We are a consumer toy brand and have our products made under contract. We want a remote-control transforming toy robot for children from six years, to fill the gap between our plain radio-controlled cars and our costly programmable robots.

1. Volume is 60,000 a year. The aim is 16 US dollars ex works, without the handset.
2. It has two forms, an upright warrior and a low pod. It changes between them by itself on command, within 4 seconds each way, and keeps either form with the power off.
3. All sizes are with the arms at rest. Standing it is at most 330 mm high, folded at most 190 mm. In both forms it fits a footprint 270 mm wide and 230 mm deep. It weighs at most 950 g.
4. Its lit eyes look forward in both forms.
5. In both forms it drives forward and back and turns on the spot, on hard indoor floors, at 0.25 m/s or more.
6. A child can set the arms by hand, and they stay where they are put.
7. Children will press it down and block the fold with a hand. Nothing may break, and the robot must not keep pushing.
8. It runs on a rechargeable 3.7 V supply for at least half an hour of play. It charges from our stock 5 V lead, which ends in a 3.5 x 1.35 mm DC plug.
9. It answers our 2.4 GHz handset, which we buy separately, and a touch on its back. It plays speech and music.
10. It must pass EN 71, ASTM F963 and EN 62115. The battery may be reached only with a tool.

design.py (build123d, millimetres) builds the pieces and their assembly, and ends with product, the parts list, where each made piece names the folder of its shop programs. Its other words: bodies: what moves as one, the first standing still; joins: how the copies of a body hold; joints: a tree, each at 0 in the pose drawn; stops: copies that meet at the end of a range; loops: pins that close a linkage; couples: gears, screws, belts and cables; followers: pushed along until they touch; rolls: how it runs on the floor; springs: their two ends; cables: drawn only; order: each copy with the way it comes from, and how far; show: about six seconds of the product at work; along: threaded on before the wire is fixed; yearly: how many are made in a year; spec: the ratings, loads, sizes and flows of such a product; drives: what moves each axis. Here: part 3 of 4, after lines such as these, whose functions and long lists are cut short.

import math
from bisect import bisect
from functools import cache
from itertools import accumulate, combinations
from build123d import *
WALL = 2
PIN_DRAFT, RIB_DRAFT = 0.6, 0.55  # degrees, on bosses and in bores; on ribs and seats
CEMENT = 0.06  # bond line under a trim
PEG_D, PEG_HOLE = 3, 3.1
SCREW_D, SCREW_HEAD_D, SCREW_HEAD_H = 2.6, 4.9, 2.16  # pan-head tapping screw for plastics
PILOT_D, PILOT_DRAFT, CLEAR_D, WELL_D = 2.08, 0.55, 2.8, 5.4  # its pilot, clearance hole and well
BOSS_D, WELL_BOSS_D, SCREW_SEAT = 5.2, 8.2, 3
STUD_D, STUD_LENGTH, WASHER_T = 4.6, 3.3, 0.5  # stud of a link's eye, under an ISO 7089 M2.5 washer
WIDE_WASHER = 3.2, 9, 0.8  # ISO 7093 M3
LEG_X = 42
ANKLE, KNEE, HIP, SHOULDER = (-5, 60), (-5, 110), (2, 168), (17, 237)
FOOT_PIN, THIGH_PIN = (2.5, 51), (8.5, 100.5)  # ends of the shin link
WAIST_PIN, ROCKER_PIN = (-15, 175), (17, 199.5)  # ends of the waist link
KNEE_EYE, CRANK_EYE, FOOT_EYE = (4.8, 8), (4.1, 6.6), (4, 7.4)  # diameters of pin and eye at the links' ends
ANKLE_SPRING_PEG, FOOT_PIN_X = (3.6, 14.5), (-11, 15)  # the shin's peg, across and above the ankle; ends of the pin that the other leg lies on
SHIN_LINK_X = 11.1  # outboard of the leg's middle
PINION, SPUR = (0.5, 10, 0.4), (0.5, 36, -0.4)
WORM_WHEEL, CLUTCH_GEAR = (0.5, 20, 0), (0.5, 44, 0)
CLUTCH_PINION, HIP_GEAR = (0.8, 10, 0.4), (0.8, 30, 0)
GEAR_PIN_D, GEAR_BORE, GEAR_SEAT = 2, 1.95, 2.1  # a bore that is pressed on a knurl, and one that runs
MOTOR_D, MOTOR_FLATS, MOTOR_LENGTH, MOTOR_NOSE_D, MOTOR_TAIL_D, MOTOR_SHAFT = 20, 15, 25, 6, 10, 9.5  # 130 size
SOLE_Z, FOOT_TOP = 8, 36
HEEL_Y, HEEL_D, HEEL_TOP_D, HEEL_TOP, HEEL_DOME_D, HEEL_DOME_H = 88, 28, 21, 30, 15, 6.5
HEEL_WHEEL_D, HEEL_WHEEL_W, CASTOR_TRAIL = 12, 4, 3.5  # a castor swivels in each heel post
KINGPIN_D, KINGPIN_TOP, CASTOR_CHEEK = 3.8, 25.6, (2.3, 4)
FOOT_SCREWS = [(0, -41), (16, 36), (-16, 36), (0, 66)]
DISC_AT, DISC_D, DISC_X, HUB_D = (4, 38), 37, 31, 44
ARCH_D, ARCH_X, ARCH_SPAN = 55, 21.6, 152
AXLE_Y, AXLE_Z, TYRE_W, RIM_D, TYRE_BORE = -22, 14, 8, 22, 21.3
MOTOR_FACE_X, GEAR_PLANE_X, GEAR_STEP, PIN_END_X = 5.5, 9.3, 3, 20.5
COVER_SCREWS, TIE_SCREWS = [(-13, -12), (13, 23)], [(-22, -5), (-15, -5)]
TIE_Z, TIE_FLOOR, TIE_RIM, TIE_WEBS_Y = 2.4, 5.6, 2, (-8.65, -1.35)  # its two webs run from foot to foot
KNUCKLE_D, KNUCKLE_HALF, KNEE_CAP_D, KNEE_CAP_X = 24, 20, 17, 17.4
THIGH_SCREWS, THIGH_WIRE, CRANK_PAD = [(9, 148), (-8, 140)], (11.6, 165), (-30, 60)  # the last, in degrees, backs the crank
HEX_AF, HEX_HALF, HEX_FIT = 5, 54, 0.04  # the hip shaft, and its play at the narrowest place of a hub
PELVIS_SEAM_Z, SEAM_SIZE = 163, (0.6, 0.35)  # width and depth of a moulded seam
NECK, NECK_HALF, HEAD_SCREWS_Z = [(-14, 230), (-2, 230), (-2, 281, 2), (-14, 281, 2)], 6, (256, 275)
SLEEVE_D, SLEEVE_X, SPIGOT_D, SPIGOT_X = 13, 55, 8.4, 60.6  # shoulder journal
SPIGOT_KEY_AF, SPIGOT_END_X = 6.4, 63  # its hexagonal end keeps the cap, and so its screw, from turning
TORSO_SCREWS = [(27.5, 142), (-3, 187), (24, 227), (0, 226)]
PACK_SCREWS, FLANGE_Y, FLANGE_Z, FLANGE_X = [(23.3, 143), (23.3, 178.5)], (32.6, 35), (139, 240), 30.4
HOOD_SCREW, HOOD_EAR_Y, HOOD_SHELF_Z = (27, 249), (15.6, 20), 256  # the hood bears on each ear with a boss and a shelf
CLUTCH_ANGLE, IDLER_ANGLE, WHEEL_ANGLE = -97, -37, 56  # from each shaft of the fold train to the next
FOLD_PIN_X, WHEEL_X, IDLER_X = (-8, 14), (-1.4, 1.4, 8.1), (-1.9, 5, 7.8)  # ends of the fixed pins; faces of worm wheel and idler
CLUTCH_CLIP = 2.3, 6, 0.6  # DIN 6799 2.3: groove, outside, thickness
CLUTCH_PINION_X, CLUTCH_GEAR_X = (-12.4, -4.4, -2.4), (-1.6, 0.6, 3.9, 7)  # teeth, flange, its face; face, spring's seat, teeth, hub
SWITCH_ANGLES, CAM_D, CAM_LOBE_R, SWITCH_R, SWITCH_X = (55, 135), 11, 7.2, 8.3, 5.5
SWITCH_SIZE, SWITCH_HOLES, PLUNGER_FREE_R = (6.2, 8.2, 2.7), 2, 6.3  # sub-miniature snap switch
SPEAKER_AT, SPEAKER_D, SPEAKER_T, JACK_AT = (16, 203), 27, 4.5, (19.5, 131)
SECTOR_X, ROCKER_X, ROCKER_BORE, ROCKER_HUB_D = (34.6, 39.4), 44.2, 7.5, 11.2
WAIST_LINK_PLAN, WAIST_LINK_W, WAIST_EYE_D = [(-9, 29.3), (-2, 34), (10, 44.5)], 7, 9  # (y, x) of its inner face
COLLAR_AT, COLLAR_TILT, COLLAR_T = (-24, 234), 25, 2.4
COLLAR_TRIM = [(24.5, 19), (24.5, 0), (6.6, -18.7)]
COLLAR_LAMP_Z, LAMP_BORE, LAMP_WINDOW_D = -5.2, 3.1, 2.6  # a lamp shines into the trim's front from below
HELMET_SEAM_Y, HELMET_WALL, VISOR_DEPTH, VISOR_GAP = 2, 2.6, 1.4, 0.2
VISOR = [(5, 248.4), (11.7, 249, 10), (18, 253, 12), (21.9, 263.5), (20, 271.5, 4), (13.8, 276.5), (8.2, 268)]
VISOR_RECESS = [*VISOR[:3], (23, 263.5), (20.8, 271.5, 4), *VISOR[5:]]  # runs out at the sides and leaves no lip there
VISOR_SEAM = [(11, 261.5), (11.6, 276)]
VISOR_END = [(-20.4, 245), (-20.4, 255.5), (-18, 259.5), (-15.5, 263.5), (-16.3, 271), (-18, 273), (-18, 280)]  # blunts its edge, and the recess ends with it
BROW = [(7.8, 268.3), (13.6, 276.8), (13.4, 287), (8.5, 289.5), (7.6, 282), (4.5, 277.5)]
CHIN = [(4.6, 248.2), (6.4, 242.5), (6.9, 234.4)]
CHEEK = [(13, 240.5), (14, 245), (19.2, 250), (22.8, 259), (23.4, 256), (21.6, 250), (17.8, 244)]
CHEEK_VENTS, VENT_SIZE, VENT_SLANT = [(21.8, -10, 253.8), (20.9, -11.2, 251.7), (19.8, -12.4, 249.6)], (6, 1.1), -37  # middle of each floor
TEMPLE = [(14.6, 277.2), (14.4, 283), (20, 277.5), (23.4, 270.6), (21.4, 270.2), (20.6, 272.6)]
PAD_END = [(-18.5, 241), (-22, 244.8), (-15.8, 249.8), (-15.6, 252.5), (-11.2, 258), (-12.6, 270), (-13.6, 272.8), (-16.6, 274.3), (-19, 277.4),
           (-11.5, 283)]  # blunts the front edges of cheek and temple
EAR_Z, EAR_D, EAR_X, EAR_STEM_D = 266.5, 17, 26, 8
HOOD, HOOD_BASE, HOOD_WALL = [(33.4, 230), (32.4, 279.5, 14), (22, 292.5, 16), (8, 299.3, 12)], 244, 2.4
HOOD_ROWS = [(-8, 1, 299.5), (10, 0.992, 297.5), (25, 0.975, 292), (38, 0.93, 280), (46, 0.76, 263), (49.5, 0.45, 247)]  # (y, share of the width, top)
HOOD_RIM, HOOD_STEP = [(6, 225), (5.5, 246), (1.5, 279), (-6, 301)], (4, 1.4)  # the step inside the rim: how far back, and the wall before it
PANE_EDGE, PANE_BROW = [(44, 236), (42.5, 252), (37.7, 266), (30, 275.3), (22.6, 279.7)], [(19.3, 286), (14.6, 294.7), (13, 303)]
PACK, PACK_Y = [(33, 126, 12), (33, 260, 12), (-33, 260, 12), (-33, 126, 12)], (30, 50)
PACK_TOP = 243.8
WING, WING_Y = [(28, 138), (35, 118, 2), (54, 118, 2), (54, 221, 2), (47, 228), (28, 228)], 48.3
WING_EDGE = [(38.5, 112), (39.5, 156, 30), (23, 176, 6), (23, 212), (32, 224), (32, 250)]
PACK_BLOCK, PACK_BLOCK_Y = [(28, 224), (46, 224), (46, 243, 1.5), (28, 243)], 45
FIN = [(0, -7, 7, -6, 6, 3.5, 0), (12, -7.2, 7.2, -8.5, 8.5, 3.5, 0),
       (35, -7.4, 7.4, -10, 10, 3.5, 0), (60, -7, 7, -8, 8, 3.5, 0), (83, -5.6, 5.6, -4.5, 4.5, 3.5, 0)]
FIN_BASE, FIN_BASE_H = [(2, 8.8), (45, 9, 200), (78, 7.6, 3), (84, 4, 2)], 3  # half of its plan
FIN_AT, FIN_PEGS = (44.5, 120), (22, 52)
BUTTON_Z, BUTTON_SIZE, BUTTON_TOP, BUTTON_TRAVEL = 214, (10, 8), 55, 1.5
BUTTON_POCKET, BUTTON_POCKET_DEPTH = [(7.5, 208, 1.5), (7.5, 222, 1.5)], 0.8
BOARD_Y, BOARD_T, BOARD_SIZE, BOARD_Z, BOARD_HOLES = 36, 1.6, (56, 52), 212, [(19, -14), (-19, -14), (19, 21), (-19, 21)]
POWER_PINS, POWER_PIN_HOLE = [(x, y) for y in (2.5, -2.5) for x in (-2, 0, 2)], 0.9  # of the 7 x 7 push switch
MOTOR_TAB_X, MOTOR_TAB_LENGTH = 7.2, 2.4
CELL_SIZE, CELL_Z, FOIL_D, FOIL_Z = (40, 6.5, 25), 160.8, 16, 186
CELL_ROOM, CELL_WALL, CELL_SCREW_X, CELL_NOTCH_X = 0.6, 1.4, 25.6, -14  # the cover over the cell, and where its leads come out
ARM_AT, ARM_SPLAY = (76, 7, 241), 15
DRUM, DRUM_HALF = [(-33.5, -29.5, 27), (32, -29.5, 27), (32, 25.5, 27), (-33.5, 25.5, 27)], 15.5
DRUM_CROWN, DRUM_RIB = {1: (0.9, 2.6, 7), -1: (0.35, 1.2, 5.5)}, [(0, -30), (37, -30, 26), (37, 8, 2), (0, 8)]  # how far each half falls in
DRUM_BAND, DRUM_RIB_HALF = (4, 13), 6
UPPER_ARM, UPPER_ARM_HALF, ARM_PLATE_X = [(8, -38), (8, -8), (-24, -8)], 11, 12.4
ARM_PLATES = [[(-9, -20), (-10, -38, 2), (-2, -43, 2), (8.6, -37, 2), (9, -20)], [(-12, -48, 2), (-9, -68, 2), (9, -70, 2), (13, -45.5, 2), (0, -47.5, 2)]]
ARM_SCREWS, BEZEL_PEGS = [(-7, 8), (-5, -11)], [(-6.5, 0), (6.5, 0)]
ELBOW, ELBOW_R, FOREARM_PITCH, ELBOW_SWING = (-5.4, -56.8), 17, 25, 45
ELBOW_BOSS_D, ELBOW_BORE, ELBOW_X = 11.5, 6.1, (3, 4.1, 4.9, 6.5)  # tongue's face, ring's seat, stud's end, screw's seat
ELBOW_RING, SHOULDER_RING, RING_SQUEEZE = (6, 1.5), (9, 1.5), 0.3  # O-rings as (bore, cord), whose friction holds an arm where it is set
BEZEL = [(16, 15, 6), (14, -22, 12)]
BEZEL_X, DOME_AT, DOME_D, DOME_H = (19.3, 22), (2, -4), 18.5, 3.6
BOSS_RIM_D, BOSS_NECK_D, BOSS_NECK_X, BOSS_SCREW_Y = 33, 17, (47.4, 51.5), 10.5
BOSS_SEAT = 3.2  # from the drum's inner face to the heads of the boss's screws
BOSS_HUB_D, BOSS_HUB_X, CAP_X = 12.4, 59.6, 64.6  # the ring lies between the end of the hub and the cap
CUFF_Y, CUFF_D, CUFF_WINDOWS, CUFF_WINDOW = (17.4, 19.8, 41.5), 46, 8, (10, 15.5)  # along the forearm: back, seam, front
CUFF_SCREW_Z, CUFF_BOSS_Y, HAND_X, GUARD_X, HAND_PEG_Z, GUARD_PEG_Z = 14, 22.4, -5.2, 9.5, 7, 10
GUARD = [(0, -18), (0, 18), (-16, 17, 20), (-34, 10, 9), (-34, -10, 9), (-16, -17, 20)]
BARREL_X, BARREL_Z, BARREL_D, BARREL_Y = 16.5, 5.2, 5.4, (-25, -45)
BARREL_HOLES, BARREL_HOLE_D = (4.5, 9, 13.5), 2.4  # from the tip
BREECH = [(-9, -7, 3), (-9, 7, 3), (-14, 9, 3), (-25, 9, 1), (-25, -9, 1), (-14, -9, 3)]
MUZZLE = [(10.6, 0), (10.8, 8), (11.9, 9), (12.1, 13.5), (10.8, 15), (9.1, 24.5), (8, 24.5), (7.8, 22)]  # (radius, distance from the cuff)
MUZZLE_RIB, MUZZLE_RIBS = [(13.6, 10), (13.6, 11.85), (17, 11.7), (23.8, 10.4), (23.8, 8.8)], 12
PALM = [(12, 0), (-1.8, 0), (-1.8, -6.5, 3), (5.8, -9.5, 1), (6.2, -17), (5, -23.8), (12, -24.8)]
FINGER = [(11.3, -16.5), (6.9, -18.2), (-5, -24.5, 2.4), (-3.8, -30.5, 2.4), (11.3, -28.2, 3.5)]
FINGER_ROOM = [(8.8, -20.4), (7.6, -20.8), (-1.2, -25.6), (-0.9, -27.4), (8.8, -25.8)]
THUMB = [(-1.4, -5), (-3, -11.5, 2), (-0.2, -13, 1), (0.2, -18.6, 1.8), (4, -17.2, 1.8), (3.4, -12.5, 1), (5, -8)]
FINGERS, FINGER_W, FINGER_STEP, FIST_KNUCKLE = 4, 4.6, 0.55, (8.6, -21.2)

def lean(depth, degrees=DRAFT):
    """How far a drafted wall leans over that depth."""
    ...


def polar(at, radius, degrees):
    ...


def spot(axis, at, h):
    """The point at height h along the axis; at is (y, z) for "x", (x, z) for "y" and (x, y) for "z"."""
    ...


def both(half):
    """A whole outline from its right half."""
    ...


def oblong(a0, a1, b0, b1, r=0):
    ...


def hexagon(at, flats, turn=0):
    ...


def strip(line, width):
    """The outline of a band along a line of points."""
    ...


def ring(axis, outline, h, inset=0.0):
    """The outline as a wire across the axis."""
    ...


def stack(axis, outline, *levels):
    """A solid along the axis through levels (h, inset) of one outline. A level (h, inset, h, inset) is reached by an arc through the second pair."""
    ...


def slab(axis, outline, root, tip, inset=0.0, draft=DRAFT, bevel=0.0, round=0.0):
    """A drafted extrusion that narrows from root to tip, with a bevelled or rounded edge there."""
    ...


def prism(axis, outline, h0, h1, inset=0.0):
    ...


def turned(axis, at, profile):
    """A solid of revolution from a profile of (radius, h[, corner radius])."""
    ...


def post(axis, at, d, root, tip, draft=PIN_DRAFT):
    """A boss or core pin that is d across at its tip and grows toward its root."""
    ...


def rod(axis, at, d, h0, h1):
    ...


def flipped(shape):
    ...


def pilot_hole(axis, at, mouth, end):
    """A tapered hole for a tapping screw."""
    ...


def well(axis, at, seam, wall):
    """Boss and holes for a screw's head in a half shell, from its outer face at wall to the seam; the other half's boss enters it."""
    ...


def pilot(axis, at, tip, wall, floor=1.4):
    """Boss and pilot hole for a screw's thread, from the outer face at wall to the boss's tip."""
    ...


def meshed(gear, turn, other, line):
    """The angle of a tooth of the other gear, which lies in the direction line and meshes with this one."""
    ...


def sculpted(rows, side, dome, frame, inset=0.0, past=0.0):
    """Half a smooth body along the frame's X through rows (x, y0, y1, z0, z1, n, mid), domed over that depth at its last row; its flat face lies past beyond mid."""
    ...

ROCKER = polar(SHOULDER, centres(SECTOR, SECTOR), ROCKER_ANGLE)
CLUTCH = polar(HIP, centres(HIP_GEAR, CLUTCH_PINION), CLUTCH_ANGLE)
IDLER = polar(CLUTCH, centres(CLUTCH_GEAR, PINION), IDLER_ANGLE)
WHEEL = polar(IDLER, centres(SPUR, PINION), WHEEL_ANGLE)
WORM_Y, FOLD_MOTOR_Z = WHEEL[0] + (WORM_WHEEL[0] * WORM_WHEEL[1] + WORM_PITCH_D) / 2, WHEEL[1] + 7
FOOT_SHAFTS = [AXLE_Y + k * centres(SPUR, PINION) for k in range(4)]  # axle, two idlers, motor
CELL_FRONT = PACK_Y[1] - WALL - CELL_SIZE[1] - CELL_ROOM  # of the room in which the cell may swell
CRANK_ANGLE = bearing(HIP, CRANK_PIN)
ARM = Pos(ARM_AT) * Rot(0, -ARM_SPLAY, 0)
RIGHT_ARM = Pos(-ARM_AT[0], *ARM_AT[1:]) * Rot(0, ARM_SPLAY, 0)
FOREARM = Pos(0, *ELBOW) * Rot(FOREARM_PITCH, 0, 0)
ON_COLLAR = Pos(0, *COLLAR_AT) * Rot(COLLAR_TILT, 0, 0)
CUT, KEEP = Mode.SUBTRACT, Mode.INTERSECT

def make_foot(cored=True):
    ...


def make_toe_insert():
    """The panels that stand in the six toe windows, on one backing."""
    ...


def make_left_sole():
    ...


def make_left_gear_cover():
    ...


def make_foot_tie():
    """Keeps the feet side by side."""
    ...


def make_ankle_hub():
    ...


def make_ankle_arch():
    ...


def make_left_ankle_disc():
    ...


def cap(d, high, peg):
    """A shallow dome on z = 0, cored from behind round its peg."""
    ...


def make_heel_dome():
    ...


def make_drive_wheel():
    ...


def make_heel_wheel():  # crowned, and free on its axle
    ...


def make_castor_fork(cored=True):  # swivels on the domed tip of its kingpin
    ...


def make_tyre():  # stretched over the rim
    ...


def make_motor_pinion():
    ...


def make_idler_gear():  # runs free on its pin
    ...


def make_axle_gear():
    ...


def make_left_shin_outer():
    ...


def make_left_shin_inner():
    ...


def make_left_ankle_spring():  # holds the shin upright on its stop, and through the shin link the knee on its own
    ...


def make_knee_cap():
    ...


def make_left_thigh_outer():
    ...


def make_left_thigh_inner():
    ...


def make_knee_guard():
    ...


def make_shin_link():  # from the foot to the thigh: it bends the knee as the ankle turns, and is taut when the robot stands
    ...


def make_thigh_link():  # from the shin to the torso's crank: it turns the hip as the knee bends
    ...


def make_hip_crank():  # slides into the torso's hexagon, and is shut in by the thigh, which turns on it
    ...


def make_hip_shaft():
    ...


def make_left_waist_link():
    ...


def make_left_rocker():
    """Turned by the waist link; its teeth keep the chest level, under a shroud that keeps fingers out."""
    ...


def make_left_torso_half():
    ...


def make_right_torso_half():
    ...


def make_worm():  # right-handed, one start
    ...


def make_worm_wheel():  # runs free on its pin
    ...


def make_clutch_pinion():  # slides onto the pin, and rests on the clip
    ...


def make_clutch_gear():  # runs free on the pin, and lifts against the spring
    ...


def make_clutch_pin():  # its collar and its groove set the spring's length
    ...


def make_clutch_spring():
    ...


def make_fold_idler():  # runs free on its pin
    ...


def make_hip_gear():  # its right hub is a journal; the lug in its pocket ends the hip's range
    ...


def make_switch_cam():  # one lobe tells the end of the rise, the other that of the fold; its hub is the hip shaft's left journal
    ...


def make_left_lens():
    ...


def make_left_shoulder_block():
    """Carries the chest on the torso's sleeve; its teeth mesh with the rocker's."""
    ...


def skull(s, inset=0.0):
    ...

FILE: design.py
def from_front(outline, inset=0.0):
    """All that lies behind an outline in the front view, as far as the helmet's seam."""
    return slab("y", outline, HELMET_SEAM_Y - 1, -40, inset - lean(25))


def behind(line, gap=0.0):
    """All that lies behind a line in the side view."""
    return prism("x", [*((y + gap, z) for y, z in line), (10, line[-1][1]), (10, line[0][1])], -30, 30)


def under_helmet():
    y, z = COLLAR_AT
    rise = math.tan(math.radians(COLLAR_TILT))
    return prism("x", [(y - 20, z + 0.5), (y, z + 0.1), (y + 27, z + 0.1 + 27 * rise), (40, z + 1.5 + 27 * rise), (40, 200), (y - 20, 200)], -40, 40)


def ear_mounds(s, inset=0.0):
    cone = [(0, 15), (12.8 - inset, 15), (12.5 - inset, 22 - inset), (EAR_D / 2 + 1.2 - 0.5 * inset, EAR_X - 0.3 - inset), (0, EAR_X - inset)]
    half = prism("y", oblong(-40, 40, 220, 300), HELMET_SEAM_Y, HELMET_SEAM_Y + s * 40)
    return [turned("x", (HELMET_SEAM_Y, EAR_Z), [(r, k * x) for r, x in cone]) & half for k in (1, -1)]


def helmet_half(s):
    seam, at = HELMET_SEAM_Y, (HELMET_SEAM_Y, EAR_Z)
    with BuildPart() as helmet:
        add([skull(s), *ear_mounds(s)])
        if s < 0:
            add([from_front([(k * x, z) for x, z in pad], 0.45) & skull(s, -0.7) & behind(PAD_END) for pad in (CHEEK, TEMPLE) for k in (1, -1)])
            add(slab("y", both(VISOR_RECESS), -40, seam - 1, -lean(20)) - skull(s, VISOR_DEPTH) - behind(VISOR_END, VISOR_GAP), mode=CUT)
        neck = NECK[1][0]
        bosses = [post("y", (0, z), BOSS_D + 0.2, -40, neck) if s < 0 else post("y", (0, z), WELL_BOSS_D, 30, neck) for z in HEAD_SCREWS_Z]
        add([room.cut(*bosses) for room in (skull(s, HELMET_WALL), *ear_mounds(s, 2.2))], mode=CUT)
        if s > 0:
            add([post("y", (0, z), WELL_BOSS_D, seam + 0.01, neck) for z in HEAD_SCREWS_Z])
            add([hole for z in HEAD_SCREWS_Z for hole in (post("y", (0, z), WELL_D, 30, neck + WALL), rod("y", (0, z), CLEAR_D, neck, neck + WALL))], mode=CUT)
        else:
            add([post("y", (0, z), 9, neck, seam + 1, 0) for z in HEAD_SCREWS_Z], mode=CUT)
            add([pilot_hole("y", (0, z), neck, neck - 17) for z in HEAD_SCREWS_Z], mode=CUT)
        add([under_helmet(), *(rod("x", at, EAR_STEM_D + 0.1, k * 20, k * 30) for k in (1, -1))], mode=CUT)
    return helmet.part


def cheek_vents():
    long, wide = VENT_SIZE
    slot = lambda at: strip([polar(at, k * long / 2, VENT_SLANT) for k in (-1, 1)], wide)
    return {way: [prism("x", slot(at), s * x, s * 60) for x, *at in CHEEK_VENTS] for way, s in (("+X", 1), ("-X", -1))}


@cache
def make_helmet_front(cored=True):
    with BuildPart() as helmet:
        add(helmet_half(-1))
        if cored:
            add(sum(cheek_vents().values(), []), mode=CUT)
    return helmet.part


@cache
def make_helmet_back():
    return helmet_half(1)


@cache
def make_visor():
    with BuildPart() as visor:
        add(from_front(both(VISOR), 0.45) & skull(-1, 0.1))
        add([skull(-1, VISOR_DEPTH - CEMENT), behind(VISOR_END)], mode=CUT)
        add([prism("y", strip([(k * x, z) for x, z in VISOR_SEAM], SEAM_SIZE[0]), -40, -10) - skull(-1, SEAM_SIZE[1]) for k in (1, -1)], mode=CUT)
    return visor.part


@cache
def make_brow():
    with BuildPart() as brow:
        add(from_front(both(BROW), 0.2) & skull(-1, -1.5))
        add([skull(-1, -CEMENT), prism("x", oblong(-9, 10, 260, 300), -30, 30)], mode=CUT)
    return brow.part


@cache
def make_chin():
    with BuildPart() as chin:
        add(from_front(both(CHIN)) & prism("x", [(-32.4, 250), (-34.6, 242.5), (-30.8, 234), (-20, 234), (-20, 250)], -10, 10))
        add(skull(-1, -CEMENT), mode=CUT)
    return chin.part


@cache
def make_ear():
    r = EAR_D / 2
    with BuildPart() as ear:
        add(turned("z", (0, 0), [(0, 1.3), (r - 3.2, 1.3), (r - 2.9, 0.9), (r - 2, 0.9), (r - 1.6, 1.6), (r - 0.5, 1.6), (r, 1),
                                 (r, 0), (EAR_STEM_D / 2, 0), (EAR_STEM_D / 2, -2.8), (2.6, -2.8), (2.6, -0.2), (0, -0.2)]))
    return ear.part


# ---------------------------------------------------------------- hood and pack
@cache
def hood_body(inset=0.0):
    foot, top, rings = HOOD[0][1], HOOD[-1][1], []
    for k, (y, share, high) in enumerate(HOOD_ROWS):
        tall, turn = (high - foot) / (top - foot), math.radians(80) * (k / (len(HOOD_ROWS) - 1)) ** 1.3
        outline = [(x * share, foot + (z - foot) * tall, *(v * min(share, tall) for v in r)) for x, z, *r in HOOD]
        rings.append(ring("y", both(outline), y - inset * math.sin(turn), inset * math.cos(turn)))
    return Solid.make_loft(rings)


def behind_pane_edge(shift=0.0):
    edge = Edge.make_spline([(-50, y + shift, z + shift) for y, z in PANE_EDGE])
    a, b = edge.position_at(0), edge.position_at(1)
    rest = Wire.make_polygon([b, *((-50, y + shift, z + shift) for y, z in PANE_BROW), (-50, 70, 303), (-50, 70, a.Z), a], close=False)
    return Solid.extrude(Face(Wire([edge, *rest.edges()])), (100, 0, 0))


def under_hood():
    return prism("x", [(-20, HOOD_BASE), (60, HOOD_BASE), (60, 200), (-20, 200)], -50, 50).rotate(Axis((0, 50, HOOD_BASE), (-1, 0, 0)), 0.6)


@cache
def make_hood():
    screws = [(s * HOOD_SCREW[0], HOOD_SCREW[1]) for s in (1, -1)]
    pads = [oblong(x - 2.6 - 4 * (x < 0), x + 2.6 + 4 * (x > 0), z - high, z + high, high / 3)
            for x, screw_z in screws for z, high in ((screw_z, 2.8), (HOOD_SHELF_Z, 0.9))]
    with BuildPart() as hood:
        add(hood_body())
        add(hood_body(HOOD_WALL).cut(*(slab("y", pad, 50, HOOD_EAR_Y[1], -0.1, PIN_DRAFT) for pad in pads)), mode=CUT)
        add([under_hood(), behind_pane_edge(), prism("x", [*HOOD_RIM, (-20, 301), (-20, 225)], -50, 50)], mode=CUT)
        add(hood_body(HOOD_STEP[1]) & prism("x", [*((y + HOOD_STEP[0], z) for y, z in HOOD_RIM), (-20, 301), (-20, 225)], -50, 50), mode=CUT)
        add([pilot_hole("y", at, HOOD_EAR_Y[1], 35) for at in screws], mode=CUT)
    return hood.part


@cache
def make_pane():
    with BuildPart() as pane:
        add(hood_body() & behind_pane_edge(CEMENT / 2))
        add([hood_body(HOOD_WALL), under_hood()], mode=CUT)
    return pane.part


def pack_body(inset=0.0):
    front, back = PACK_Y
    top = slab("y", oblong(-40, 40, 100, PACK_TOP), front - 3, back + 3, inset)
    return slab("y", PACK, front - bool(inset), back - inset, inset, round=7 - inset) & top


def wing_body(inset=0.0):
    return [slab("y", WING, 20, WING_Y - inset, inset, bevel=1.5 - 0.6 * inset),
            slab("y", PACK_BLOCK, 20, PACK_BLOCK_Y - inset, inset, bevel=1.5 - 0.6 * inset)]


def board_holes():
    return [(x, BOARD_Z + z) for x, z in BOARD_HOLES]


@cache
def make_back_pack():
    front, back = PACK_Y
    with BuildPart() as wing:
        add(wing_body())
        beside = slab("y", PACK, back + 5, front, -0.3 - lean(back + 5 - front))
        add([room - beside for room in [*wing_body(WALL), slab("y", oblong(30, 43, 215, 235), 20, PACK_BLOCK_Y - WALL)]], mode=CUT)
        add([prism("x", [*WING_EDGE, (0, 250), (0, 112)], 0, 60) - beside, prism("z", oblong(0, 44, 0, front + 2), 100, 260) - beside], mode=CUT)
        add([rod("y", (FIN_AT[0], FIN_AT[1] + z), PEG_HOLE, 40, 50) for z in FIN_PEGS], mode=CUT)
    with BuildPart() as pack:
        add([pack_body(), wing.part, flipped(wing.part)])
        add(pack_body(WALL), mode=CUT)
        # bosses for torso, board and cell cover
        for at, tip in [*(((s * x, z), FLANGE_Y[1]) for x, z in PACK_SCREWS for s in (1, -1)), *((at, BOARD_Y + BOARD_T) for at in board_holes()),
                        *(((s * CELL_SCREW_X, CELL_Z), CELL_FRONT) for s in (1, -1))]:
            boss, holes = pilot("y", at, tip, back)
            add(boss)
            add(holes, mode=CUT)
        add(prism("y", oblong(-BUTTON_SIZE[0] / 2, BUTTON_SIZE[0] / 2, BUTTON_Z - BUTTON_SIZE[1] / 2, BUTTON_Z + BUTTON_SIZE[1] / 2, 1),
                  back - 3, back + 1, -0.2), mode=CUT)
        add(slab("y", both(BUTTON_POCKET), back, back - BUTTON_POCKET_DEPTH, draft=30), mode=CUT)
    return pack.part


@cache
def make_cell_cover():  # screwed to the pack, it shuts the cell in on all sides
    wide, high, rim, face = CELL_SIZE[0] / 2 + CELL_ROOM, CELL_SIZE[2] / 2 + CELL_ROOM, PACK_Y[1] - WALL, CELL_FRONT - CELL_WALL
    room = oblong(-wide, wide, CELL_Z - high, CELL_Z + high, 0.5)
    with BuildPart() as cover:
        add([slab("y", room, face, rim, -CELL_WALL), prism("y", oblong(-CELL_SCREW_X - 3, CELL_SCREW_X + 3, CELL_Z - 4, CELL_Z + 4, 2.8), face, CELL_FRONT)])
        add([slab("y", room, rim, CELL_FRONT), prism("y", oblong(CELL_NOTCH_X - 2, CELL_NOTCH_X + 2, CELL_Z, CELL_Z + high + 3), rim, rim - 1.6)], mode=CUT)
        add([rod("y", (s * CELL_SCREW_X, CELL_Z), CLEAR_D, face, CELL_FRONT) for s in (1, -1)], mode=CUT)
    return cover.part


@cache
def make_fin_cover():
    """Along x from its tail, on z = 0."""
    with BuildPart() as fin:
        base = [*FIN_BASE, *((x, -y, *r) for x, y, *r in FIN_BASE[::-1])]
        add([sculpted(FIN, 1, 7, Plane.XY), slab("z", base, 0, FIN_BASE_H, bevel=0.8), stack("z", oblong(-1, 7, -9.6, 9.6), (0, 0), (5, 0.3), (8.8, 2.2))])
        room = sculpted(FIN, 1, 7, Plane.XY, 1.8, 0.5) & prism("z", oblong(1.6, 90, -20, 20), -1, 20)
        add(room.cut(*(post("z", (x, 0), PEG_D - 0.05, 12, -2) for x in FIN_PEGS)), mode=CUT)
        add([post("z", (x, 0), PEG_D - 0.05, 0.5, -2) for x in FIN_PEGS])
    return fin.part


@cache
def make_button():
    outline = oblong(-BUTTON_SIZE[0] / 2, BUTTON_SIZE[0] / 2, -BUTTON_SIZE[1] / 2, BUTTON_SIZE[1] / 2, 1)
    roof = PACK_Y[1] - WALL
    with BuildPart() as button:
        add([slab("y", outline, roof, BUTTON_TOP, bevel=1), prism("y", outline, roof - 1, roof, -1.2)])
        add(slab("y", outline, roof - 1, BUTTON_TOP - 1.5, 1.2) - slab("y", oblong(-2.2, 2.2, -6, 6), BUTTON_TOP, roof - 2), mode=CUT)
        add(rod("y", (0, 0), 2.65, roof - 1, roof + 2), mode=CUT)  # sits on the switch's stem, shut in by its flange
    return button.part


@cache
def make_main_board():
    with BuildPart() as board:
        with BuildSketch():
            Rectangle(*BOARD_SIZE)
            with Locations(*BOARD_HOLES):
                Circle(CLEAR_D / 2, mode=CUT)
            with Locations(*((x, y + BUTTON_Z - BOARD_Z) for x, y in POWER_PINS)):
                Circle(POWER_PIN_HOLE / 2, mode=CUT)
        extrude(amount=BOARD_T)
    return board.part


# ---------------------------------------------------------------- arm; s is 1 for the outer half and -1 for the inner
def drum(s, inset=0.0):
    middle, edge, face = DRUM_CROWN[s]
    return stack("x", DRUM, (0, inset), (s * (11.5 - 0.5 * inset), edge + 0.95 * inset, s * 6, middle + inset), (s * (DRUM_HALF - inset), face + 0.4 * inset))


def on_forearm(along, up):
    """A point of the arm's side view, measured from the elbow along the forearm and above it."""
    return polar(polar(ELBOW, along, 180 + FOREARM_PITCH), up, 90 + FOREARM_PITCH)


def arm_body(s, inset=0.0):
    r = ELBOW_R
    outline = [*UPPER_ARM, on_forearm(r, 21.5), (*on_forearm(r, -r), r - 0.2), (*on_forearm(-r, -r), r - 0.2), (*polar(ELBOW, r + 1.5, 30), 8)]
    return [drum(s, inset), slab("x", outline, 0, s * (UPPER_ARM_HALF - inset), inset, bevel=2.5 - 0.6 * inset),
            slab("x", DRUM_RIB, 0, s * (DRUM_RIB_HALF - inset), inset, bevel=1.2 - 0.5 * inset)]


def boss_screws():
    """Where the shoulder boss's screws meet the drum's inner face, as (y, z) on the arm."""
    drop = (SHOULDER[1] - ARM_AT[2] + DRUM_HALF * math.sin(math.radians(ARM_SPLAY))) / math.cos(math.radians(ARM_SPLAY))
    return [(SHOULDER[0] - ARM_AT[1] + k * BOSS_SCREW_Y, drop) for k in (1, 0, -1)]


def arm_half(s):
    with BuildPart() as arm:
        add(arm_body(s))
        add(drum(s, -0.9) & slab("x", oblong(*DRUM_BAND, 0, 40), 0, s * DRUM_HALF))
        add(slab("x", ARM_PLATES[0], 0, s * ARM_PLATE_X, bevel=1))
        add(slab("x", ARM_PLATES[1], 0, UPPER_ARM_HALF) if s > 0 else slab("x", ARM_PLATES[1], 0, -ARM_PLATE_X, bevel=1))
        add(arm_body(s, WALL), mode=CUT)
        # the forearm's slot, and the screws
        stop = polar(ELBOW, 8.1, 270 + FOREARM_PITCH + ELBOW_SWING)
        add(prism("x", [on_forearm(0, 8.3), on_forearm(25, 8.3), on_forearm(25, -25), polar(stop, 25, 180 + FOREARM_PITCH + ELBOW_SWING), stop],
                  0, s * (ELBOW_X[0] + 0.45)),
            mode=CUT)
        for at in ARM_SCREWS:
            boss, holes = well("x", at, 0, DRUM_HALF) if s > 0 else pilot("x", at, 1, -DRUM_HALF)
            add(boss)
            add(holes, mode=CUT)
        if s > 0:
            add(post("x", ELBOW, ELBOW_BOSS_D + 1, UPPER_ARM_HALF - 1, ELBOW_X[0] + 0.25))
            add([post("x", ELBOW, WELL_D, 15, ELBOW_X[3]), rod("x", ELBOW, CLEAR_D, 0, 7),
                 rod("x", ELBOW, ELBOW_BORE, 0, ELBOW_X[2]), rod("x", ELBOW, 9.7, 0, ELBOW_X[1])], mode=CUT)
            add([rod("x", (DOME_AT[0] + y, z), PEG_HOLE, 12, 18) for y, z in BEZEL_PEGS], mode=CUT)
        else:
            add([post("x", ELBOW, ELBOW_BOSS_D, 1 - UPPER_ARM_HALF, -ELBOW_X[0]), post("x", ELBOW, ELBOW_BORE - 0.3, -ELBOW_X[0], ELBOW_X[2])])
            add([turned("x", ELBOW, [(3, -ELBOW_X[0]), (4.5, -ELBOW_X[0]), (4.4, -9), (3.1, -9)]), pilot_hole("x", ELBOW, ELBOW_X[2], -9)], mode=CUT)
            (y0, z), middle, (y1, _) = boss_screws()
            seat = Plane((-DRUM_HALF, 0, z), z_dir=(math.cos(math.radians(ARM_SPLAY)), 0, -math.sin(math.radians(ARM_SPLAY)))).offset(BOSS_SEAT)
            add([post("x", (y, z - 0.8), 7, 1 - DRUM_HALF, 6 - DRUM_HALF).split(seat, Keep.BOTTOM) for y in (y0, y1)])
            add([*(prism("x", oblong(y - 1.4, y + 1.4, z - 2.4, z + 1.5, 1.3), -20, -8) for y in (y0, y1)),
                 rod("x", (middle[0], z - 0.3), BOSS_HUB_D + 1.4, -20, -12)],
                mode=CUT)
    return arm.part


@cache
def make_left_arm_outer():
    return arm_half(1)


@cache
def make_left_arm_inner():
    return arm_half(-1)


@cache
def make_left_elbow_plate():
    """Covers the elbow's screw."""
    with BuildPart() as plate:
        add(slab("x", ARM_PLATES[1], UPPER_ARM_HALF, ARM_PLATE_X, lean(UPPER_ARM_HALF), bevel=0.8))
        add(rod("x", ELBOW, WELL_D, UPPER_ARM_HALF, UPPER_ARM_HALF - 2))  # plug
        add(rod("x", ELBOW, 3.2, UPPER_ARM_HALF, UPPER_ARM_HALF - 3), mode=CUT)
    return plate.part


@cache
def make_shoulder_boss():
    """Turns on the torso's sleeve and spigot; its rim is cut to the arm's splay."""
    (x, floor), neck, rim = BOSS_NECK_X, BOSS_NECK_D / 2, BOSS_RIM_D / 2
    face = Plane(Pos(0, -SHOULDER[0], -SHOULDER[1]) * ARM * Pos(-DRUM_HALF, 0, 0) * Rot(0, 90, 0))
    with BuildPart() as boss:
        add(turned("x", (0, 0), [(0, x), (neck, x), (neck + 0.1, floor), (rim - 2.5, floor + 0.6, 3), (rim, 70), (0, 70)]))
        posts = [post("x", (k * BOSS_SCREW_Y, 0), BOSS_D, x, 70) for k in (1, -1)]
        add(turned("x", (0, 0), [(0, floor + WALL), (neck, floor + WALL), (rim - 4.3, floor + 2.5), (rim - WALL, 71), (0, 71)]).cut(*posts), mode=CUT)
        split(bisect_by=face, keep=Keep.BOTTOM)
        add([post("x", (0, 0), BOSS_NECK_D - 0.6, floor + 1, SLEEVE_X + WALL), post("x", (0, 0), BOSS_HUB_D, SLEEVE_X + WALL, BOSS_HUB_X)])
        add([post("x", (0, 0), SLEEVE_D - 0.22, x - 1, SLEEVE_X), post("x", (0, 0), SPIGOT_D + 0.27, SLEEVE_X, BOSS_HUB_X),
             *(pilot_hole("x", (k * BOSS_SCREW_Y, 0), 62, floor + 1.6) for k in (1, -1))], mode=CUT)
    return boss.part


@cache
def make_shoulder_cap():  # squeezes the shoulder's ring
    face = BOSS_HUB_X + SHOULDER_RING[1] - RING_SQUEEZE
    with BuildPart() as shoulder_cap:
        add(post("x", (0, 0), BOSS_HUB_D - 0.3, face, CAP_X))
        add([prism("x", hexagon((0, 0), SPIGOT_KEY_AF + 0.12), face, SPIGOT_END_X), rod("x", (0, 0), CLEAR_D, face, CAP_X)], mode=CUT)
    return shoulder_cap.part


@cache
def make_bezel():
    (step, top), outline = BEZEL_X, both(BEZEL)
    pegs = [post("x", at, PEG_D - 0.05, top - 1, DRUM_HALF - 2.2) for at in BEZEL_PEGS]
    with BuildPart() as bezel:
        add([stack("x", outline, (DRUM_HALF, 0), (step - 1.8, 0.2), (step, 3)), stack("x", outline, (step, 4.2), (top - 1, 4.4), (top, 5.4))])
        add([stack("x", outline, (DRUM_HALF, 2), (step - 1.6, 3.2)), slab("x", outline, DRUM_HALF, top - 1.7, 5.7),
             rod("x", (0, DOME_AT[1]), PEG_HOLE, step, top)], mode=CUT)
        add(pegs)
    return bezel.part


@cache
def make_shoulder_dome():
    return cap(DOME_D, DOME_H, PEG_D)


@cache
def make_forearm(cored=True):
    """The cuff's back, and the tongue that turns in the elbow. The forearm points along -y."""
    back, seam, _ = CUFF_Y
    r, taper = CUFF_D / 2, both([(ELBOW_X[0] + 0.13, -back), (ELBOW_X[0] - 0.12, 8)])
    with BuildPart() as forearm:
        add(turned("y", (0, 0), [(0, -back), (r - 1.6, -back), (r, -back - 1.6), (r, -seam), (0, -seam)]))
        add(prism("x", [(-back, -7.9), (7.6, -7.6, 7.3), (7.6, 7.6, 7.3), (-back, 7.9)], -4, 4) & prism("z", taper, -10, 10))
        add([slab("y", oblong(-17.5, 17.5, k * 6.8 - 0.9, k * 6.8 + 0.9), -seam, -seam - 6, draft=RIB_DRAFT) for k in (1, -1)])  # ribs
        add(slab("y", oblong(-1.1, 1.1, -5.5, 5.5), -seam, -5), mode=CUT)  # core of the tongue
        for at in ((0, CUFF_SCREW_Z), (0, -CUFF_SCREW_Z)):
            add(post("y", at, WELL_BOSS_D, -seam, -CUFF_BOSS_Y))
            add([post("y", at, WELL_D, -back, -seam), rod("y", at, CLEAR_D, -seam, -CUFF_BOSS_Y)], mode=CUT)
        if cored:
            add(elbow_bore()["+X"], mode=CUT)
    return forearm.part


def elbow_bore():
    return {"+X": [rod("x", (0, 0), ELBOW_BORE, -4, 60)]}


def cuff_windows(inset=0.0):
    wide, long = CUFF_WINDOW
    window = prism("z", both([(wide / 2, 1 - CUFF_Y[1]), (wide / 2 - 0.5, -CUFF_Y[1] - long)]), 15, 30, inset)
    return [window.rotate(Axis.Y, 360 * k / CUFF_WINDOWS) for k in range(CUFF_WINDOWS)]


def cuff_cup(inset=0.0):
    _, seam, front = CUFF_Y
    r = CUFF_D / 2 - inset
    return turned("y", (0, 0), [(0, -seam), (r, -seam), (r - 0.35, 3.5 - front + 0.4 * inset), (r - 3.6 + 0.6 * inset, inset - front), (0, inset - front)])


@cache
def make_cuff():
    front = CUFF_Y[2]
    with BuildPart() as cuff:
        add(cuff_cup())
        add([cuff_cup(WALL), *cuff_windows(),
             prism("y", oblong(HAND_X - PEG_HOLE / 2, HAND_X + PEG_HOLE / 2, -FINGERS * FINGER_W / 2 - 0.1, HAND_PEG_Z + 1.6), -front, 3 - front)], mode=CUT)
        for k in (1, -1):
            boss, holes = pilot("y", (0, k * CUFF_SCREW_Z), -CUFF_BOSS_Y, -front)
            add(boss)
            add([*holes, prism("y", guard_tenon(k), -front, 3 - front, -0.05)], mode=CUT)
    return cuff.part


@cache
def make_cuff_liner():
    """The ring that closes the cuff's eight windows."""
    with BuildPart() as liner:
        add([cuff_cup(WALL + CEMENT), *(window & cuff_cup(0.8) for window in cuff_windows(0.1))])
        add(cuff_cup(WALL + 1.3), mode=CUT)
        add(rod("y", (0, 0), CUFF_D, -CUFF_Y[1], -CUFF_Y[1] - CUFF_WINDOW[1] - 2), mode=KEEP)
    return liner.part


def guard_tenon(k):
    return oblong(GUARD_X - 2.5, GUARD_X + 0.5, k * GUARD_PEG_Z - 1.5, k * GUARD_PEG_Z + 1.5)


@cache
def make_guard():
    """The hand guard, from the cuff's face at y = 0."""
    with BuildPart() as guard:
        add(slab("x", GUARD, GUARD_X - 2.5, GUARD_X + 3.5, bevel=1.8))
        add(slab("x", GUARD, GUARD_X - 2.5, GUARD_X + 1.5, 2), mode=CUT)
        add([slab("x", BREECH, GUARD_X + 3.5, GUARD_X + 4.5, 2), *(prism("y", guard_tenon(k), -1, 2.4) for k in (1, -1))])
    return guard.part


@cache
def make_barrels():
    (root, tip), r = BARREL_Y, BARREL_D / 2
    with BuildPart() as barrels:
        add([slab("x", BREECH, BARREL_X, BARREL_X + 3.6, bevel=1.5), slab("x", BREECH, BARREL_X, GUARD_X + 3.5)])
        add([turned("y", (BARREL_X, k * BARREL_Z), [(0, root + 1), (r, root + 1), (r, tip, 1.4), (0, tip)]) for k in (1, -1)])
        add(slab("x", BREECH, GUARD_X + 3.5, BARREL_X + 1.6, 1.9), mode=CUT)
        add([rod("x", (tip + y, k * BARREL_Z), BARREL_HOLE_D, BARREL_X - BARREL_D, BARREL_X + BARREL_D) for y in BARREL_HOLES for k in (1, -1)], mode=CUT)
    return barrels.part


@cache
def make_muzzle():
    room = [(0, 0), (9, 0), (8.8, -13), (7.3, -20.2), (0, -20.2)]
    pegs = [post("y", (0, k * HAND_PEG_Z), PEG_D - 0.1, 0, 2.4) for k in (1, -1)]  # on two ribs
    ribs = [slab("y", oblong(-1.85, 1.85, k * (HAND_PEG_Z - 1.9), k * 12), -22, 0, draft=PIN_DRAFT) for k in (1, -1)]
    with BuildPart() as muzzle:
        add(turned("y", (0, 0), [(0, 0), *((r, -y) for r, y in MUZZLE), (0, -MUZZLE[-1][1])]))
        rib = prism("x", [(-y, r) for y, r in MUZZLE_RIB], -3, 3) & prism("z", both([(1.6, -13), (1.1, -25)]), 0, 20)
        add([rib.rotate(Axis.Y, 360 * k / MUZZLE_RIBS) for k in range(MUZZLE_RIBS)])
        add(turned("y", (0, 0), room).cut(*ribs), mode=CUT)
        add(pegs)
    return muzzle.part


def palm(inset=0.0):
    high = FINGERS * FINGER_W / 2
    return slab("z", PALM, -high, high - inset, inset, PIN_DRAFT, bevel=0.6 * (inset <= 0))


@cache
def make_fist():
    """Palm and four curled fingers, hollow from below; each finger stands a step back from the one beneath."""
    high = FINGERS * FINGER_W / 2
    with BuildPart() as fist:
        add([palm(), *(slab("z", FINGER, k * FINGER_W - high, (k + 1) * FINGER_W - high, k * FINGER_STEP, PIN_DRAFT, bevel=0.45) for k in range(FINGERS))])
        add([post("z", FIST_KNUCKLE, 4.8, high - 1, high + 0.7), post("z", FIST_KNUCKLE, 2.4, high, high + 1.3)])
        add(slab("z", oblong(-PEG_D / 2, PEG_D / 2, -1, 2.4), -high, HAND_PEG_Z + 1.5, draft=RIB_DRAFT))  # tenon in the cuff
        add([palm(1.6), slab("z", FINGER_ROOM, -high, high - FINGER_W)], mode=CUT)
    return fist.part


@cache
def make_thumb():
    with BuildPart() as thumb:
        add(slab("z", THUMB, -1, 7.2, bevel=0.6))
        add(palm(-CEMENT), mode=CUT)
    return thumb.part


# ---------------------------------------------------------------- right-hand pieces
def mirrored(left):
    with BuildPart() as right:
        add(flipped(left))
    return right.part


@cache
def make_right_sole():
    return mirrored(make_left_sole())


@cache
def make_right_gear_cover():
    return mirrored(make_left_gear_cover())


@cache
def make_right_ankle_disc():
    return mirrored(make_left_ankle_disc())


@cache
def make_right_shin_outer():
    return mirrored(make_left_shin_outer())


@cache
def make_right_shin_inner():
    return mirrored(make_left_shin_inner())


@cache
def make_right_ankle_spring():
    return mirrored(make_left_ankle_spring())


@cache
def make_right_thigh_outer():
    return mirrored(make_left_thigh_outer())


@cache
def make_right_thigh_inner():
    return mirrored(make_left_thigh_inner())


@cache
def make_right_waist_link():
    return mirrored(make_left_waist_link())


@cache
def make_right_rocker():
    return mirrored(make_left_rocker())


@cache
def make_right_lens():
    return mirrored(make_left_lens())


@cache
def make_right_shoulder_block():
    return mirrored(make_left_shoulder_block())


@cache
def make_right_arm_outer():
    return mirrored(make_left_arm_outer())


@cache
def make_right_arm_inner():
    return mirrored(make_left_arm_inner())


@cache
def make_right_elbow_plate():
    return mirrored(make_left_elbow_plate())


# ---------------------------------------------------------------- bought parts
def revolved(profile):
    with BuildPart() as part:
        add(turned("z", (0, 0), profile))
    return part.part


@cache
def tapping_screw(length):  # TAPPING 2.6
    r, head = SCREW_D / 2, SCREW_HEAD_D / 2
    return revolved([(0, -length), (0.25, -length), (r, 2.1 - length), (r, 0), (head, 0), (head, 1.25), (1.65, SCREW_HEAD_H), (0, SCREW_HEAD_H)])


@cache
def make_shaft_screw():  # ISO 7045 M2.5x8
    return revolved([(0, -8), (1.25, -8), (1.25, 0), (2.5, 0), (2.5, 1.2), (1.7, 2.1), (0, 2.1)])


@cache
def dowel(d, length):  # pins and gear shafts; their knurl isn't drawn
    r, edge = d / 2, d / 10
    return revolved([(0, 0), (r - edge, 0), (r, edge), (r, length - edge), (r - edge, length), (0, length)])


@cache
def washer(bore, outside, thickness):
    return revolved(oblong(bore / 2, outside / 2, 0, thickness))


@cache
def make_clutch_clip():  # DIN 6799 2.3
    groove, outside, thickness = CLUTCH_CLIP
    with BuildPart() as clip:
        with BuildSketch():
            Circle(outside / 2)
            Circle(groove / 2, mode=CUT)
            Rectangle(outside, 0.84 * groove, align=(Align.MIN, Align.CENTER), mode=CUT)
        extrude(amount=thickness)
    return clip.part


@cache
def o_ring(bore, cord):
    with BuildPart() as part:
        Torus((bore + cord) / 2, cord / 2)
    return part.part


@cache
def make_motor_case():
    with BuildPart() as case:
        with BuildSketch():
            Circle(MOTOR_D / 2)
            Rectangle(MOTOR_D, MOTOR_FLATS, mode=KEEP)
        extrude(amount=-MOTOR_LENGTH)
        add([rod("z", (0, 0), MOTOR_NOSE_D, 0, 1.6), rod("z", (0, 0), MOTOR_TAIL_D, -MOTOR_LENGTH - 2, -MOTOR_LENGTH)])
        add([prism("z", oblong(x - 0.8, x + 0.8, -0.2, 0.2), -MOTOR_LENGTH - MOTOR_TAB_LENGTH, -MOTOR_LENGTH) for x in (MOTOR_TAB_X, -MOTOR_TAB_X)])
        add(rod("z", (0, 0), GEAR_PIN_D + 0.06, 1 - MOTOR_LENGTH, 2), mode=CUT)
    return case.part


@cache
def make_motor_rotor():
    r, knurl, tail = GEAR_PIN_D / 2, GEAR_PIN_D / 2 + 0.01, 1.05 - MOTOR_LENGTH
    return revolved([(0, tail), (r, tail), (r, 2.2), (knurl, 2.4), (knurl, MOTOR_SHAFT - 0.2), (r - 0.2, MOTOR_SHAFT), (0, MOTOR_SHAFT)])


@cache
def make_motor_capacitor():
    """A ceramic disc behind the motor's tail, with its wires bent out to the two tabs."""
    tabs = -MOTOR_LENGTH - MOTOR_TAB_LENGTH
    with BuildPart() as capacitor:
        add(turned("z", (0, 0), [(0, tabs + 0.2), (2.2, tabs + 0.2, 0.6), (2.2, tabs - 1.6, 0.6), (0, tabs - 1.6)]))
        add(prism("z", oblong(-MOTOR_TAB_X, MOTOR_TAB_X, -0.25, 0.25), tabs, tabs - 0.5))
    return capacitor.part

@cache
def make_limit_switch():
    """Its y runs out from the hip axis."""
    high, wide, thick = SWITCH_SIZE
    with BuildPart() as switch:
        add(prism("x", oblong(SWITCH_R, SWITCH_R + high, -wide / 2, wide / 2), 0, thick))
        add([rod("y", (thick / 2, 0), 1.5, SWITCH_R, SWITCH_R + 2.6), *(rod("x", (SWITCH_R + 4, k * SWITCH_HOLES), 1.6, 0, thick) for k in (1, -1))], mode=CUT)
    return switch.part


@cache
def make_switch_plunger():
    with BuildPart() as plunger:
        add(turned("y", (SWITCH_SIZE[2] / 2, 0), [(0, PLUNGER_FREE_R), (0.7, PLUNGER_FREE_R, 0.6), (0.7, SWITCH_R + 1.6), (0, SWITCH_R + 1.6)]))
    return plunger.part


@cache
def make_power_switch():
    with BuildPart() as switch:
        Box(7, 7, 5.5, align=(Align.CENTER, Align.CENTER, Align.MIN))
        add([prism("z", oblong(x - 0.3, x + 0.3, y - 0.2, y + 0.2), -3, 0) for x, y in POWER_PINS])
        add(rod("z", (0, 0), 2.6, 1, 6), mode=CUT)
    return switch.part


@cache
def make_switch_stem():
    return revolved(oblong(0, 1.25, 1 + BUTTON_TRAVEL, PACK_Y[1] - BOARD_Y - BOARD_T))


@cache
def make_speaker():
    return revolved([(0, -SPEAKER_T), (6, -SPEAKER_T), (6, -2.6), (SPEAKER_D / 2, -1.6), (SPEAKER_D / 2, 0), (SPEAKER_D / 2 - 1.5, 0), (3, -1), (0, -0.6)])


@cache
def make_cell():
    with BuildPart() as cell:
        Box(*CELL_SIZE)
        fillet(cell.edges().filter_by(Axis.X), 2)
    return cell.part


@cache
def make_lamp():  # LED 3
    with BuildPart() as lamp:
        add(turned("z", (0, 0), [(0, 0), (1.9, 0), (1.9, 1), (1.5, 1), (1.5, 5.16, 1.35), (0, 5.16)]))
        add(prism("z", oblong(-1.5, 1.5, -0.25, 0.25), -4, 0))
    return lamp.part


@cache
def make_charge_socket():
    """Its neck lies in a wall of WALL, between two flanges."""
    return revolved([(1.8, -0.8), (4, -0.8), (4, -0.05), (3, -0.05), (3, WALL + 0.15),
                     (3.9, WALL + 0.15), (3.9, 3), (2.8, 3), (2.8, 6.5), (0, 6.5), (0, 5.5), (1.8, 5.5)])


@cache
def make_touch_foil():
    return revolved(oblong(0, FOIL_D / 2, 0, 0.1))


# ---------------------------------------------------------------- places
SIDES = (1, -1)  # left, right
LEG = {s: Pos(s * LEG_X, 0, 0) for s in SIDES}
ARMS = {1: ARM, -1: RIGHT_ARM}
HAND = {s: ARMS[s] * FOREARM * Rot(0, 90 - 90 * s, 0) for s in SIDES}
WRIST = Pos(0, -CUFF_Y[2], 0)
FOOT_TURNS = list(accumulate(range(3), lambda turn, _: meshed(SPUR, turn, PINION, 0), initial=0))
CLUTCH_TURN = meshed(HIP_GEAR, 0, CLUTCH_PINION, CLUTCH_ANGLE)
IDLER_TURN = meshed(CLUTCH_GEAR, CLUTCH_TURN, PINION, IDLER_ANGLE)
WHEEL_TURN = meshed(SPUR, IDLER_TURN, PINION, WHEEL_ANGLE)
FOLD_MOTOR = Pos(0, WORM_Y, FOLD_MOTOR_Z) * Rot(0, 180, 0)
FOOT_MOTOR = {s: LEG[s] * Plane((s * MOTOR_FACE_X, FOOT_SHAFTS[3], AXLE_Z), x_dir=(0, 1, 0), z_dir=(s, 0, 0)).location for s in SIDES}
BOARD = Plane((0, BOARD_Y + BOARD_T, BOARD_Z), x_dir=(1, 0, 0), z_dir=(0, -1, 0)).location
SWITCHES = [Pos(SWITCH_X, *HIP) * Rot(angle, 0, 0) for angle in SWITCH_ANGLES]
COLLAR_LAMP = ON_COLLAR * Pos(0, COLLAR_TRIM[-1][1], COLLAR_LAMP_Z - 1)
LAMP_Y, HEEL_AXLE = -44, (HEEL_Y + CASTOR_TRAIL, HEEL_WHEEL_D / 2)
BOSS_SCREW_X = (ARM * Pos(-DRUM_HALF, *boss_screws()[1])).position.X + BOSS_SEAT
EYE_X = [x + STUD_LENGTH for _, x in WAIST_LINK_PLAN[::2]]  # where the studs in the waist link's eyes end


def facing(axis, at, h, s=1):
    """A place whose z points along the axis (s = 1) or against it."""
    return Plane(spot(axis, at, h), z_dir=spot(axis, (0, 0), s)).location


def on_shaft(x, at, turn=0.0, s=1):
    """A place on a shaft along x, turned about it; s = -1 puts the piece end for end."""
    return Pos(x, *at) * Rot(turn, 0, 0) * Rot(0, 90 - 90 * s, 0)


def on_ankle(leg, s):
    """The middle of an ankle disc that looks toward s."""
    return LEG[leg] * Pos(0, *DISC_AT) * Rot(0, 0, 90 - 90 * s)


if __name__ == "__main__":
    screw, long_screw = tapping_screw(8), tapping_screw(10)
    assembly = Compound(children=[
        *[LEG[s] * make_foot() for s in SIDES],  # Foot
        *[LEG[s] * make_toe_insert() for s in SIDES],  # Toe insert
        LEG[1] * make_left_sole(),  # Left sole-1
        LEG[-1] * make_right_sole(),  # Right sole-1
        LEG[1] * make_left_gear_cover(),  # Left gear cover-1
        LEG[-1] * make_right_gear_cover(),  # Right gear cover-1
        make_foot_tie(),  # Foot tie-1
        *[LEG[s] * Pos(0, HEEL_Y, HEEL_TOP) * make_heel_dome() for s in SIDES],  # Heel dome
        *[on_ankle(s, s * k) * make_ankle_hub() for s in SIDES for k in SIDES],  # Ankle hub
        *[on_ankle(s, s) * Rot(s * (180 - ARCH_SPAN) / 2, 0, 0) * make_ankle_arch() for s in SIDES],  # Outer arch
        *[on_ankle(s, -s) * Rot(-s * (180 - ARCH_SPAN) / 2, 0, 0) * make_ankle_arch() for s in SIDES],  # Inner arch
        on_ankle(1, 1) * make_left_ankle_disc(),  # Left outer disc-1
        on_ankle(1, 1) * make_right_ankle_disc(),  # Left inner disc-1
        on_ankle(-1, 1) * make_right_ankle_disc(),  # Right outer disc-1
        on_ankle(-1, 1) * make_left_ankle_disc(),  # Right inner disc-1
        *[LEG[s] * facing("x", FOOT_PIN, s * FOOT_PIN_X[0], s) * dowel(FOOT_EYE[0], FOOT_PIN_X[1] - FOOT_PIN_X[0]) for s in SIDES],  # Foot pin
        *[LEG[s] * facing("z", at, SOLE_Z, -1) * screw for s in SIDES for at in FOOT_SCREWS],  # Sole screw
        *[LEG[s] * Pos(s * x, y, AXLE_Z + WALL) * screw for s in SIDES for x, y in COVER_SCREWS],  # Cover screw
        *[LEG[s] * facing("z", (s * x, y), TIE_FLOOR, -1) * screw for s in SIDES for x, y in TIE_SCREWS],  # Tie screw
        *[FOOT_MOTOR[s] * make_motor_case() for s in SIDES],  # Foot motor
        *[FOOT_MOTOR[s] * make_motor_rotor() for s in SIDES],  # Foot rotor
        *[place * make_motor_capacitor() for place in (*FOOT_MOTOR.values(), FOLD_MOTOR)],  # Motor capacitor
        *[LEG[s] * on_shaft(s * (GEAR_PLANE_X - 0.6), (FOOT_SHAFTS[3], AXLE_Z), FOOT_TURNS[3], s) * make_motor_pinion() for s in SIDES],  # Motor pinion
        *[LEG[s] * on_shaft(s * (GEAR_PLANE_X + GEAR_STEP * (2 - k)), (FOOT_SHAFTS[k], AXLE_Z), FOOT_TURNS[k], s) * make_idler_gear() for s in SIDES for k in (2, 1)],  # Idler gear
        *[LEG[s] * facing("x", (FOOT_SHAFTS[k], AXLE_Z), s * PIN_END_X, -s) * dowel(GEAR_PIN_D, 14) for s in SIDES for k in (2, 1)],  # Idler pin
        *[LEG[s] * on_shaft(s * (GEAR_PLANE_X + 2 * GEAR_STEP + 0.2), (AXLE_Y, AXLE_Z), 0, s) * make_axle_gear() for s in SIDES],  # Axle gear
        *[LEG[s] * facing("x", (AXLE_Y, AXLE_Z), s * PIN_END_X, -s) * dowel(GEAR_PIN_D, 28) for s in SIDES],  # Axle
        *[LEG[s] * Pos(0, AXLE_Y, AXLE_Z) * make_drive_wheel() for s in SIDES],  # Drive wheel
        *[LEG[s] * Pos(0, AXLE_Y, AXLE_Z) * make_tyre() for s in SIDES],  # Tyre
        *[LEG[s] * Pos(0, HEEL_Y, 0) * make_castor_fork() for s in SIDES],  # Castor fork
        *[LEG[s] * Pos(0, *HEEL_AXLE) * make_heel_wheel() for s in SIDES],  # Heel wheel
        *[LEG[s] * facing("x", HEEL_AXLE, -CASTOR_CHEEK[1]) * dowel(GEAR_PIN_D, 2 * CASTOR_CHEEK[1]) for s in SIDES],  # Heel axle
        LEG[1] * make_left_ankle_spring(),  # Left ankle spring-1
        LEG[-1] * make_right_ankle_spring(),  # Right ankle spring-1
        LEG[1] * make_left_shin_outer(),  # Left shin outer-1
        LEG[1] * make_left_shin_inner(),  # Left shin inner-1
        LEG[-1] * make_right_shin_outer(),  # Right shin outer-1
        LEG[-1] * make_right_shin_inner(),  # Right shin inner-1
        *[LEG[s] * facing("x", at, s * SCREW_SEAT, s) * screw for s in SIDES for at in (ANKLE, KNEE)],  # Shin screw
        *[LEG[s] * facing("x", KNEE, s * KNEE_CAP_X, s) * make_knee_cap() for s in SIDES],  # Outer knee cap
        *[LEG[s] * facing("x", KNEE, -s * KNEE_CAP_X, -s) * make_knee_cap() for s in SIDES],  # Inner knee cap
        *[LEG[s] * Pos(s * SHIN_LINK_X, 0, 0) * make_shin_link() for s in SIDES],  # Shin link
        *[LEG[s] * make_thigh_link() for s in SIDES],  # Thigh link
        LEG[1] * make_left_thigh_outer(),  # Left thigh outer-1
        LEG[1] * make_left_thigh_inner(),  # Left thigh inner-1
        LEG[-1] * make_right_thigh_outer(),  # Right thigh outer-1
        LEG[-1] * make_right_thigh_inner(),  # Right thigh inner-1
        *[LEG[s] * facing("x", at, -s * SCREW_SEAT, -s) * screw for s in SIDES for at in THIGH_SCREWS],  # Thigh screw
        *[LEG[s] * make_knee_guard() for s in SIDES],  # Knee guard
        Pos(0, *HIP) * make_hip_shaft(),  # Hip shaft-1
        *[facing("x", HIP, s * (HEX_HALF + WALL), s) * make_shaft_screw() for s in SIDES],  # Shaft screw
        Pos(0, *HIP) * make_hip_gear(),  # Hip gear-1
        Pos(0, *HIP) * make_switch_cam(),  # Switch cam-1
        *[on_shaft(0, HIP, CRANK_ANGLE, s) * make_hip_crank() for s in SIDES],  # Hip crank
        make_left_waist_link(),  # Left waist link-1
        make_right_waist_link(),  # Right waist link-1
        make_left_rocker(),  # Left rocker-1
        make_right_rocker(),  # Right rocker-1
        *[facing("x", at, s * x, s) * washer(2.7, 6, WASHER_T) for s in SIDES for at, x in zip((WAIST_PIN, ROCKER_PIN), EYE_X)],  # Link washer
        *[facing("x", at, s * (x + WASHER_T), s) * tapping_screw(6) for s in SIDES for at, x in zip((WAIST_PIN, ROCKER_PIN), EYE_X)],  # Link screw
        *[facing("x", ROCKER, s * (ROCKER_X + 0.2), s) * washer(*WIDE_WASHER) for s in SIDES],  # Rocker washer
        *[facing("x", ROCKER, s * (ROCKER_X + 0.2 + WIDE_WASHER[2]), s) * screw for s in SIDES],  # Rocker screw
        make_left_torso_half(),  # Left torso half-1
        make_right_torso_half(),  # Right torso half-1
        *[facing("x", at, SCREW_SEAT) * screw for at in TORSO_SCREWS],  # Torso screw
        FOLD_MOTOR * make_motor_case(),  # Fold motor-1
        FOLD_MOTOR * make_motor_rotor(),  # Fold rotor-1
        Pos(0, WORM_Y, WHEEL[1]) * Rot(0, 0, -90 - WHEEL_TURN * WORM_WHEEL[1]) * make_worm(),  # Worm-1
        on_shaft(0, WHEEL, WHEEL_TURN) * make_worm_wheel(),  # Worm wheel-1
        on_shaft(0, IDLER, IDLER_TURN) * make_fold_idler(),  # Fold idler-1
        *[facing("x", at, FOLD_PIN_X[0]) * dowel(GEAR_PIN_D, FOLD_PIN_X[1] - FOLD_PIN_X[0]) for at in (WHEEL, IDLER)],  # Fold pin
        facing("x", CLUTCH, 0) * make_clutch_pin(),  # Clutch pin-1
        facing("x", CLUTCH, CLUTCH_GEAR_X[1]) * make_clutch_spring(),  # Clutch spring-1
        on_shaft(0, CLUTCH, CLUTCH_TURN) * make_clutch_gear(),  # Clutch gear-1
        on_shaft(0, CLUTCH, CLUTCH_TURN) * make_clutch_pinion(),  # Clutch pinion-1
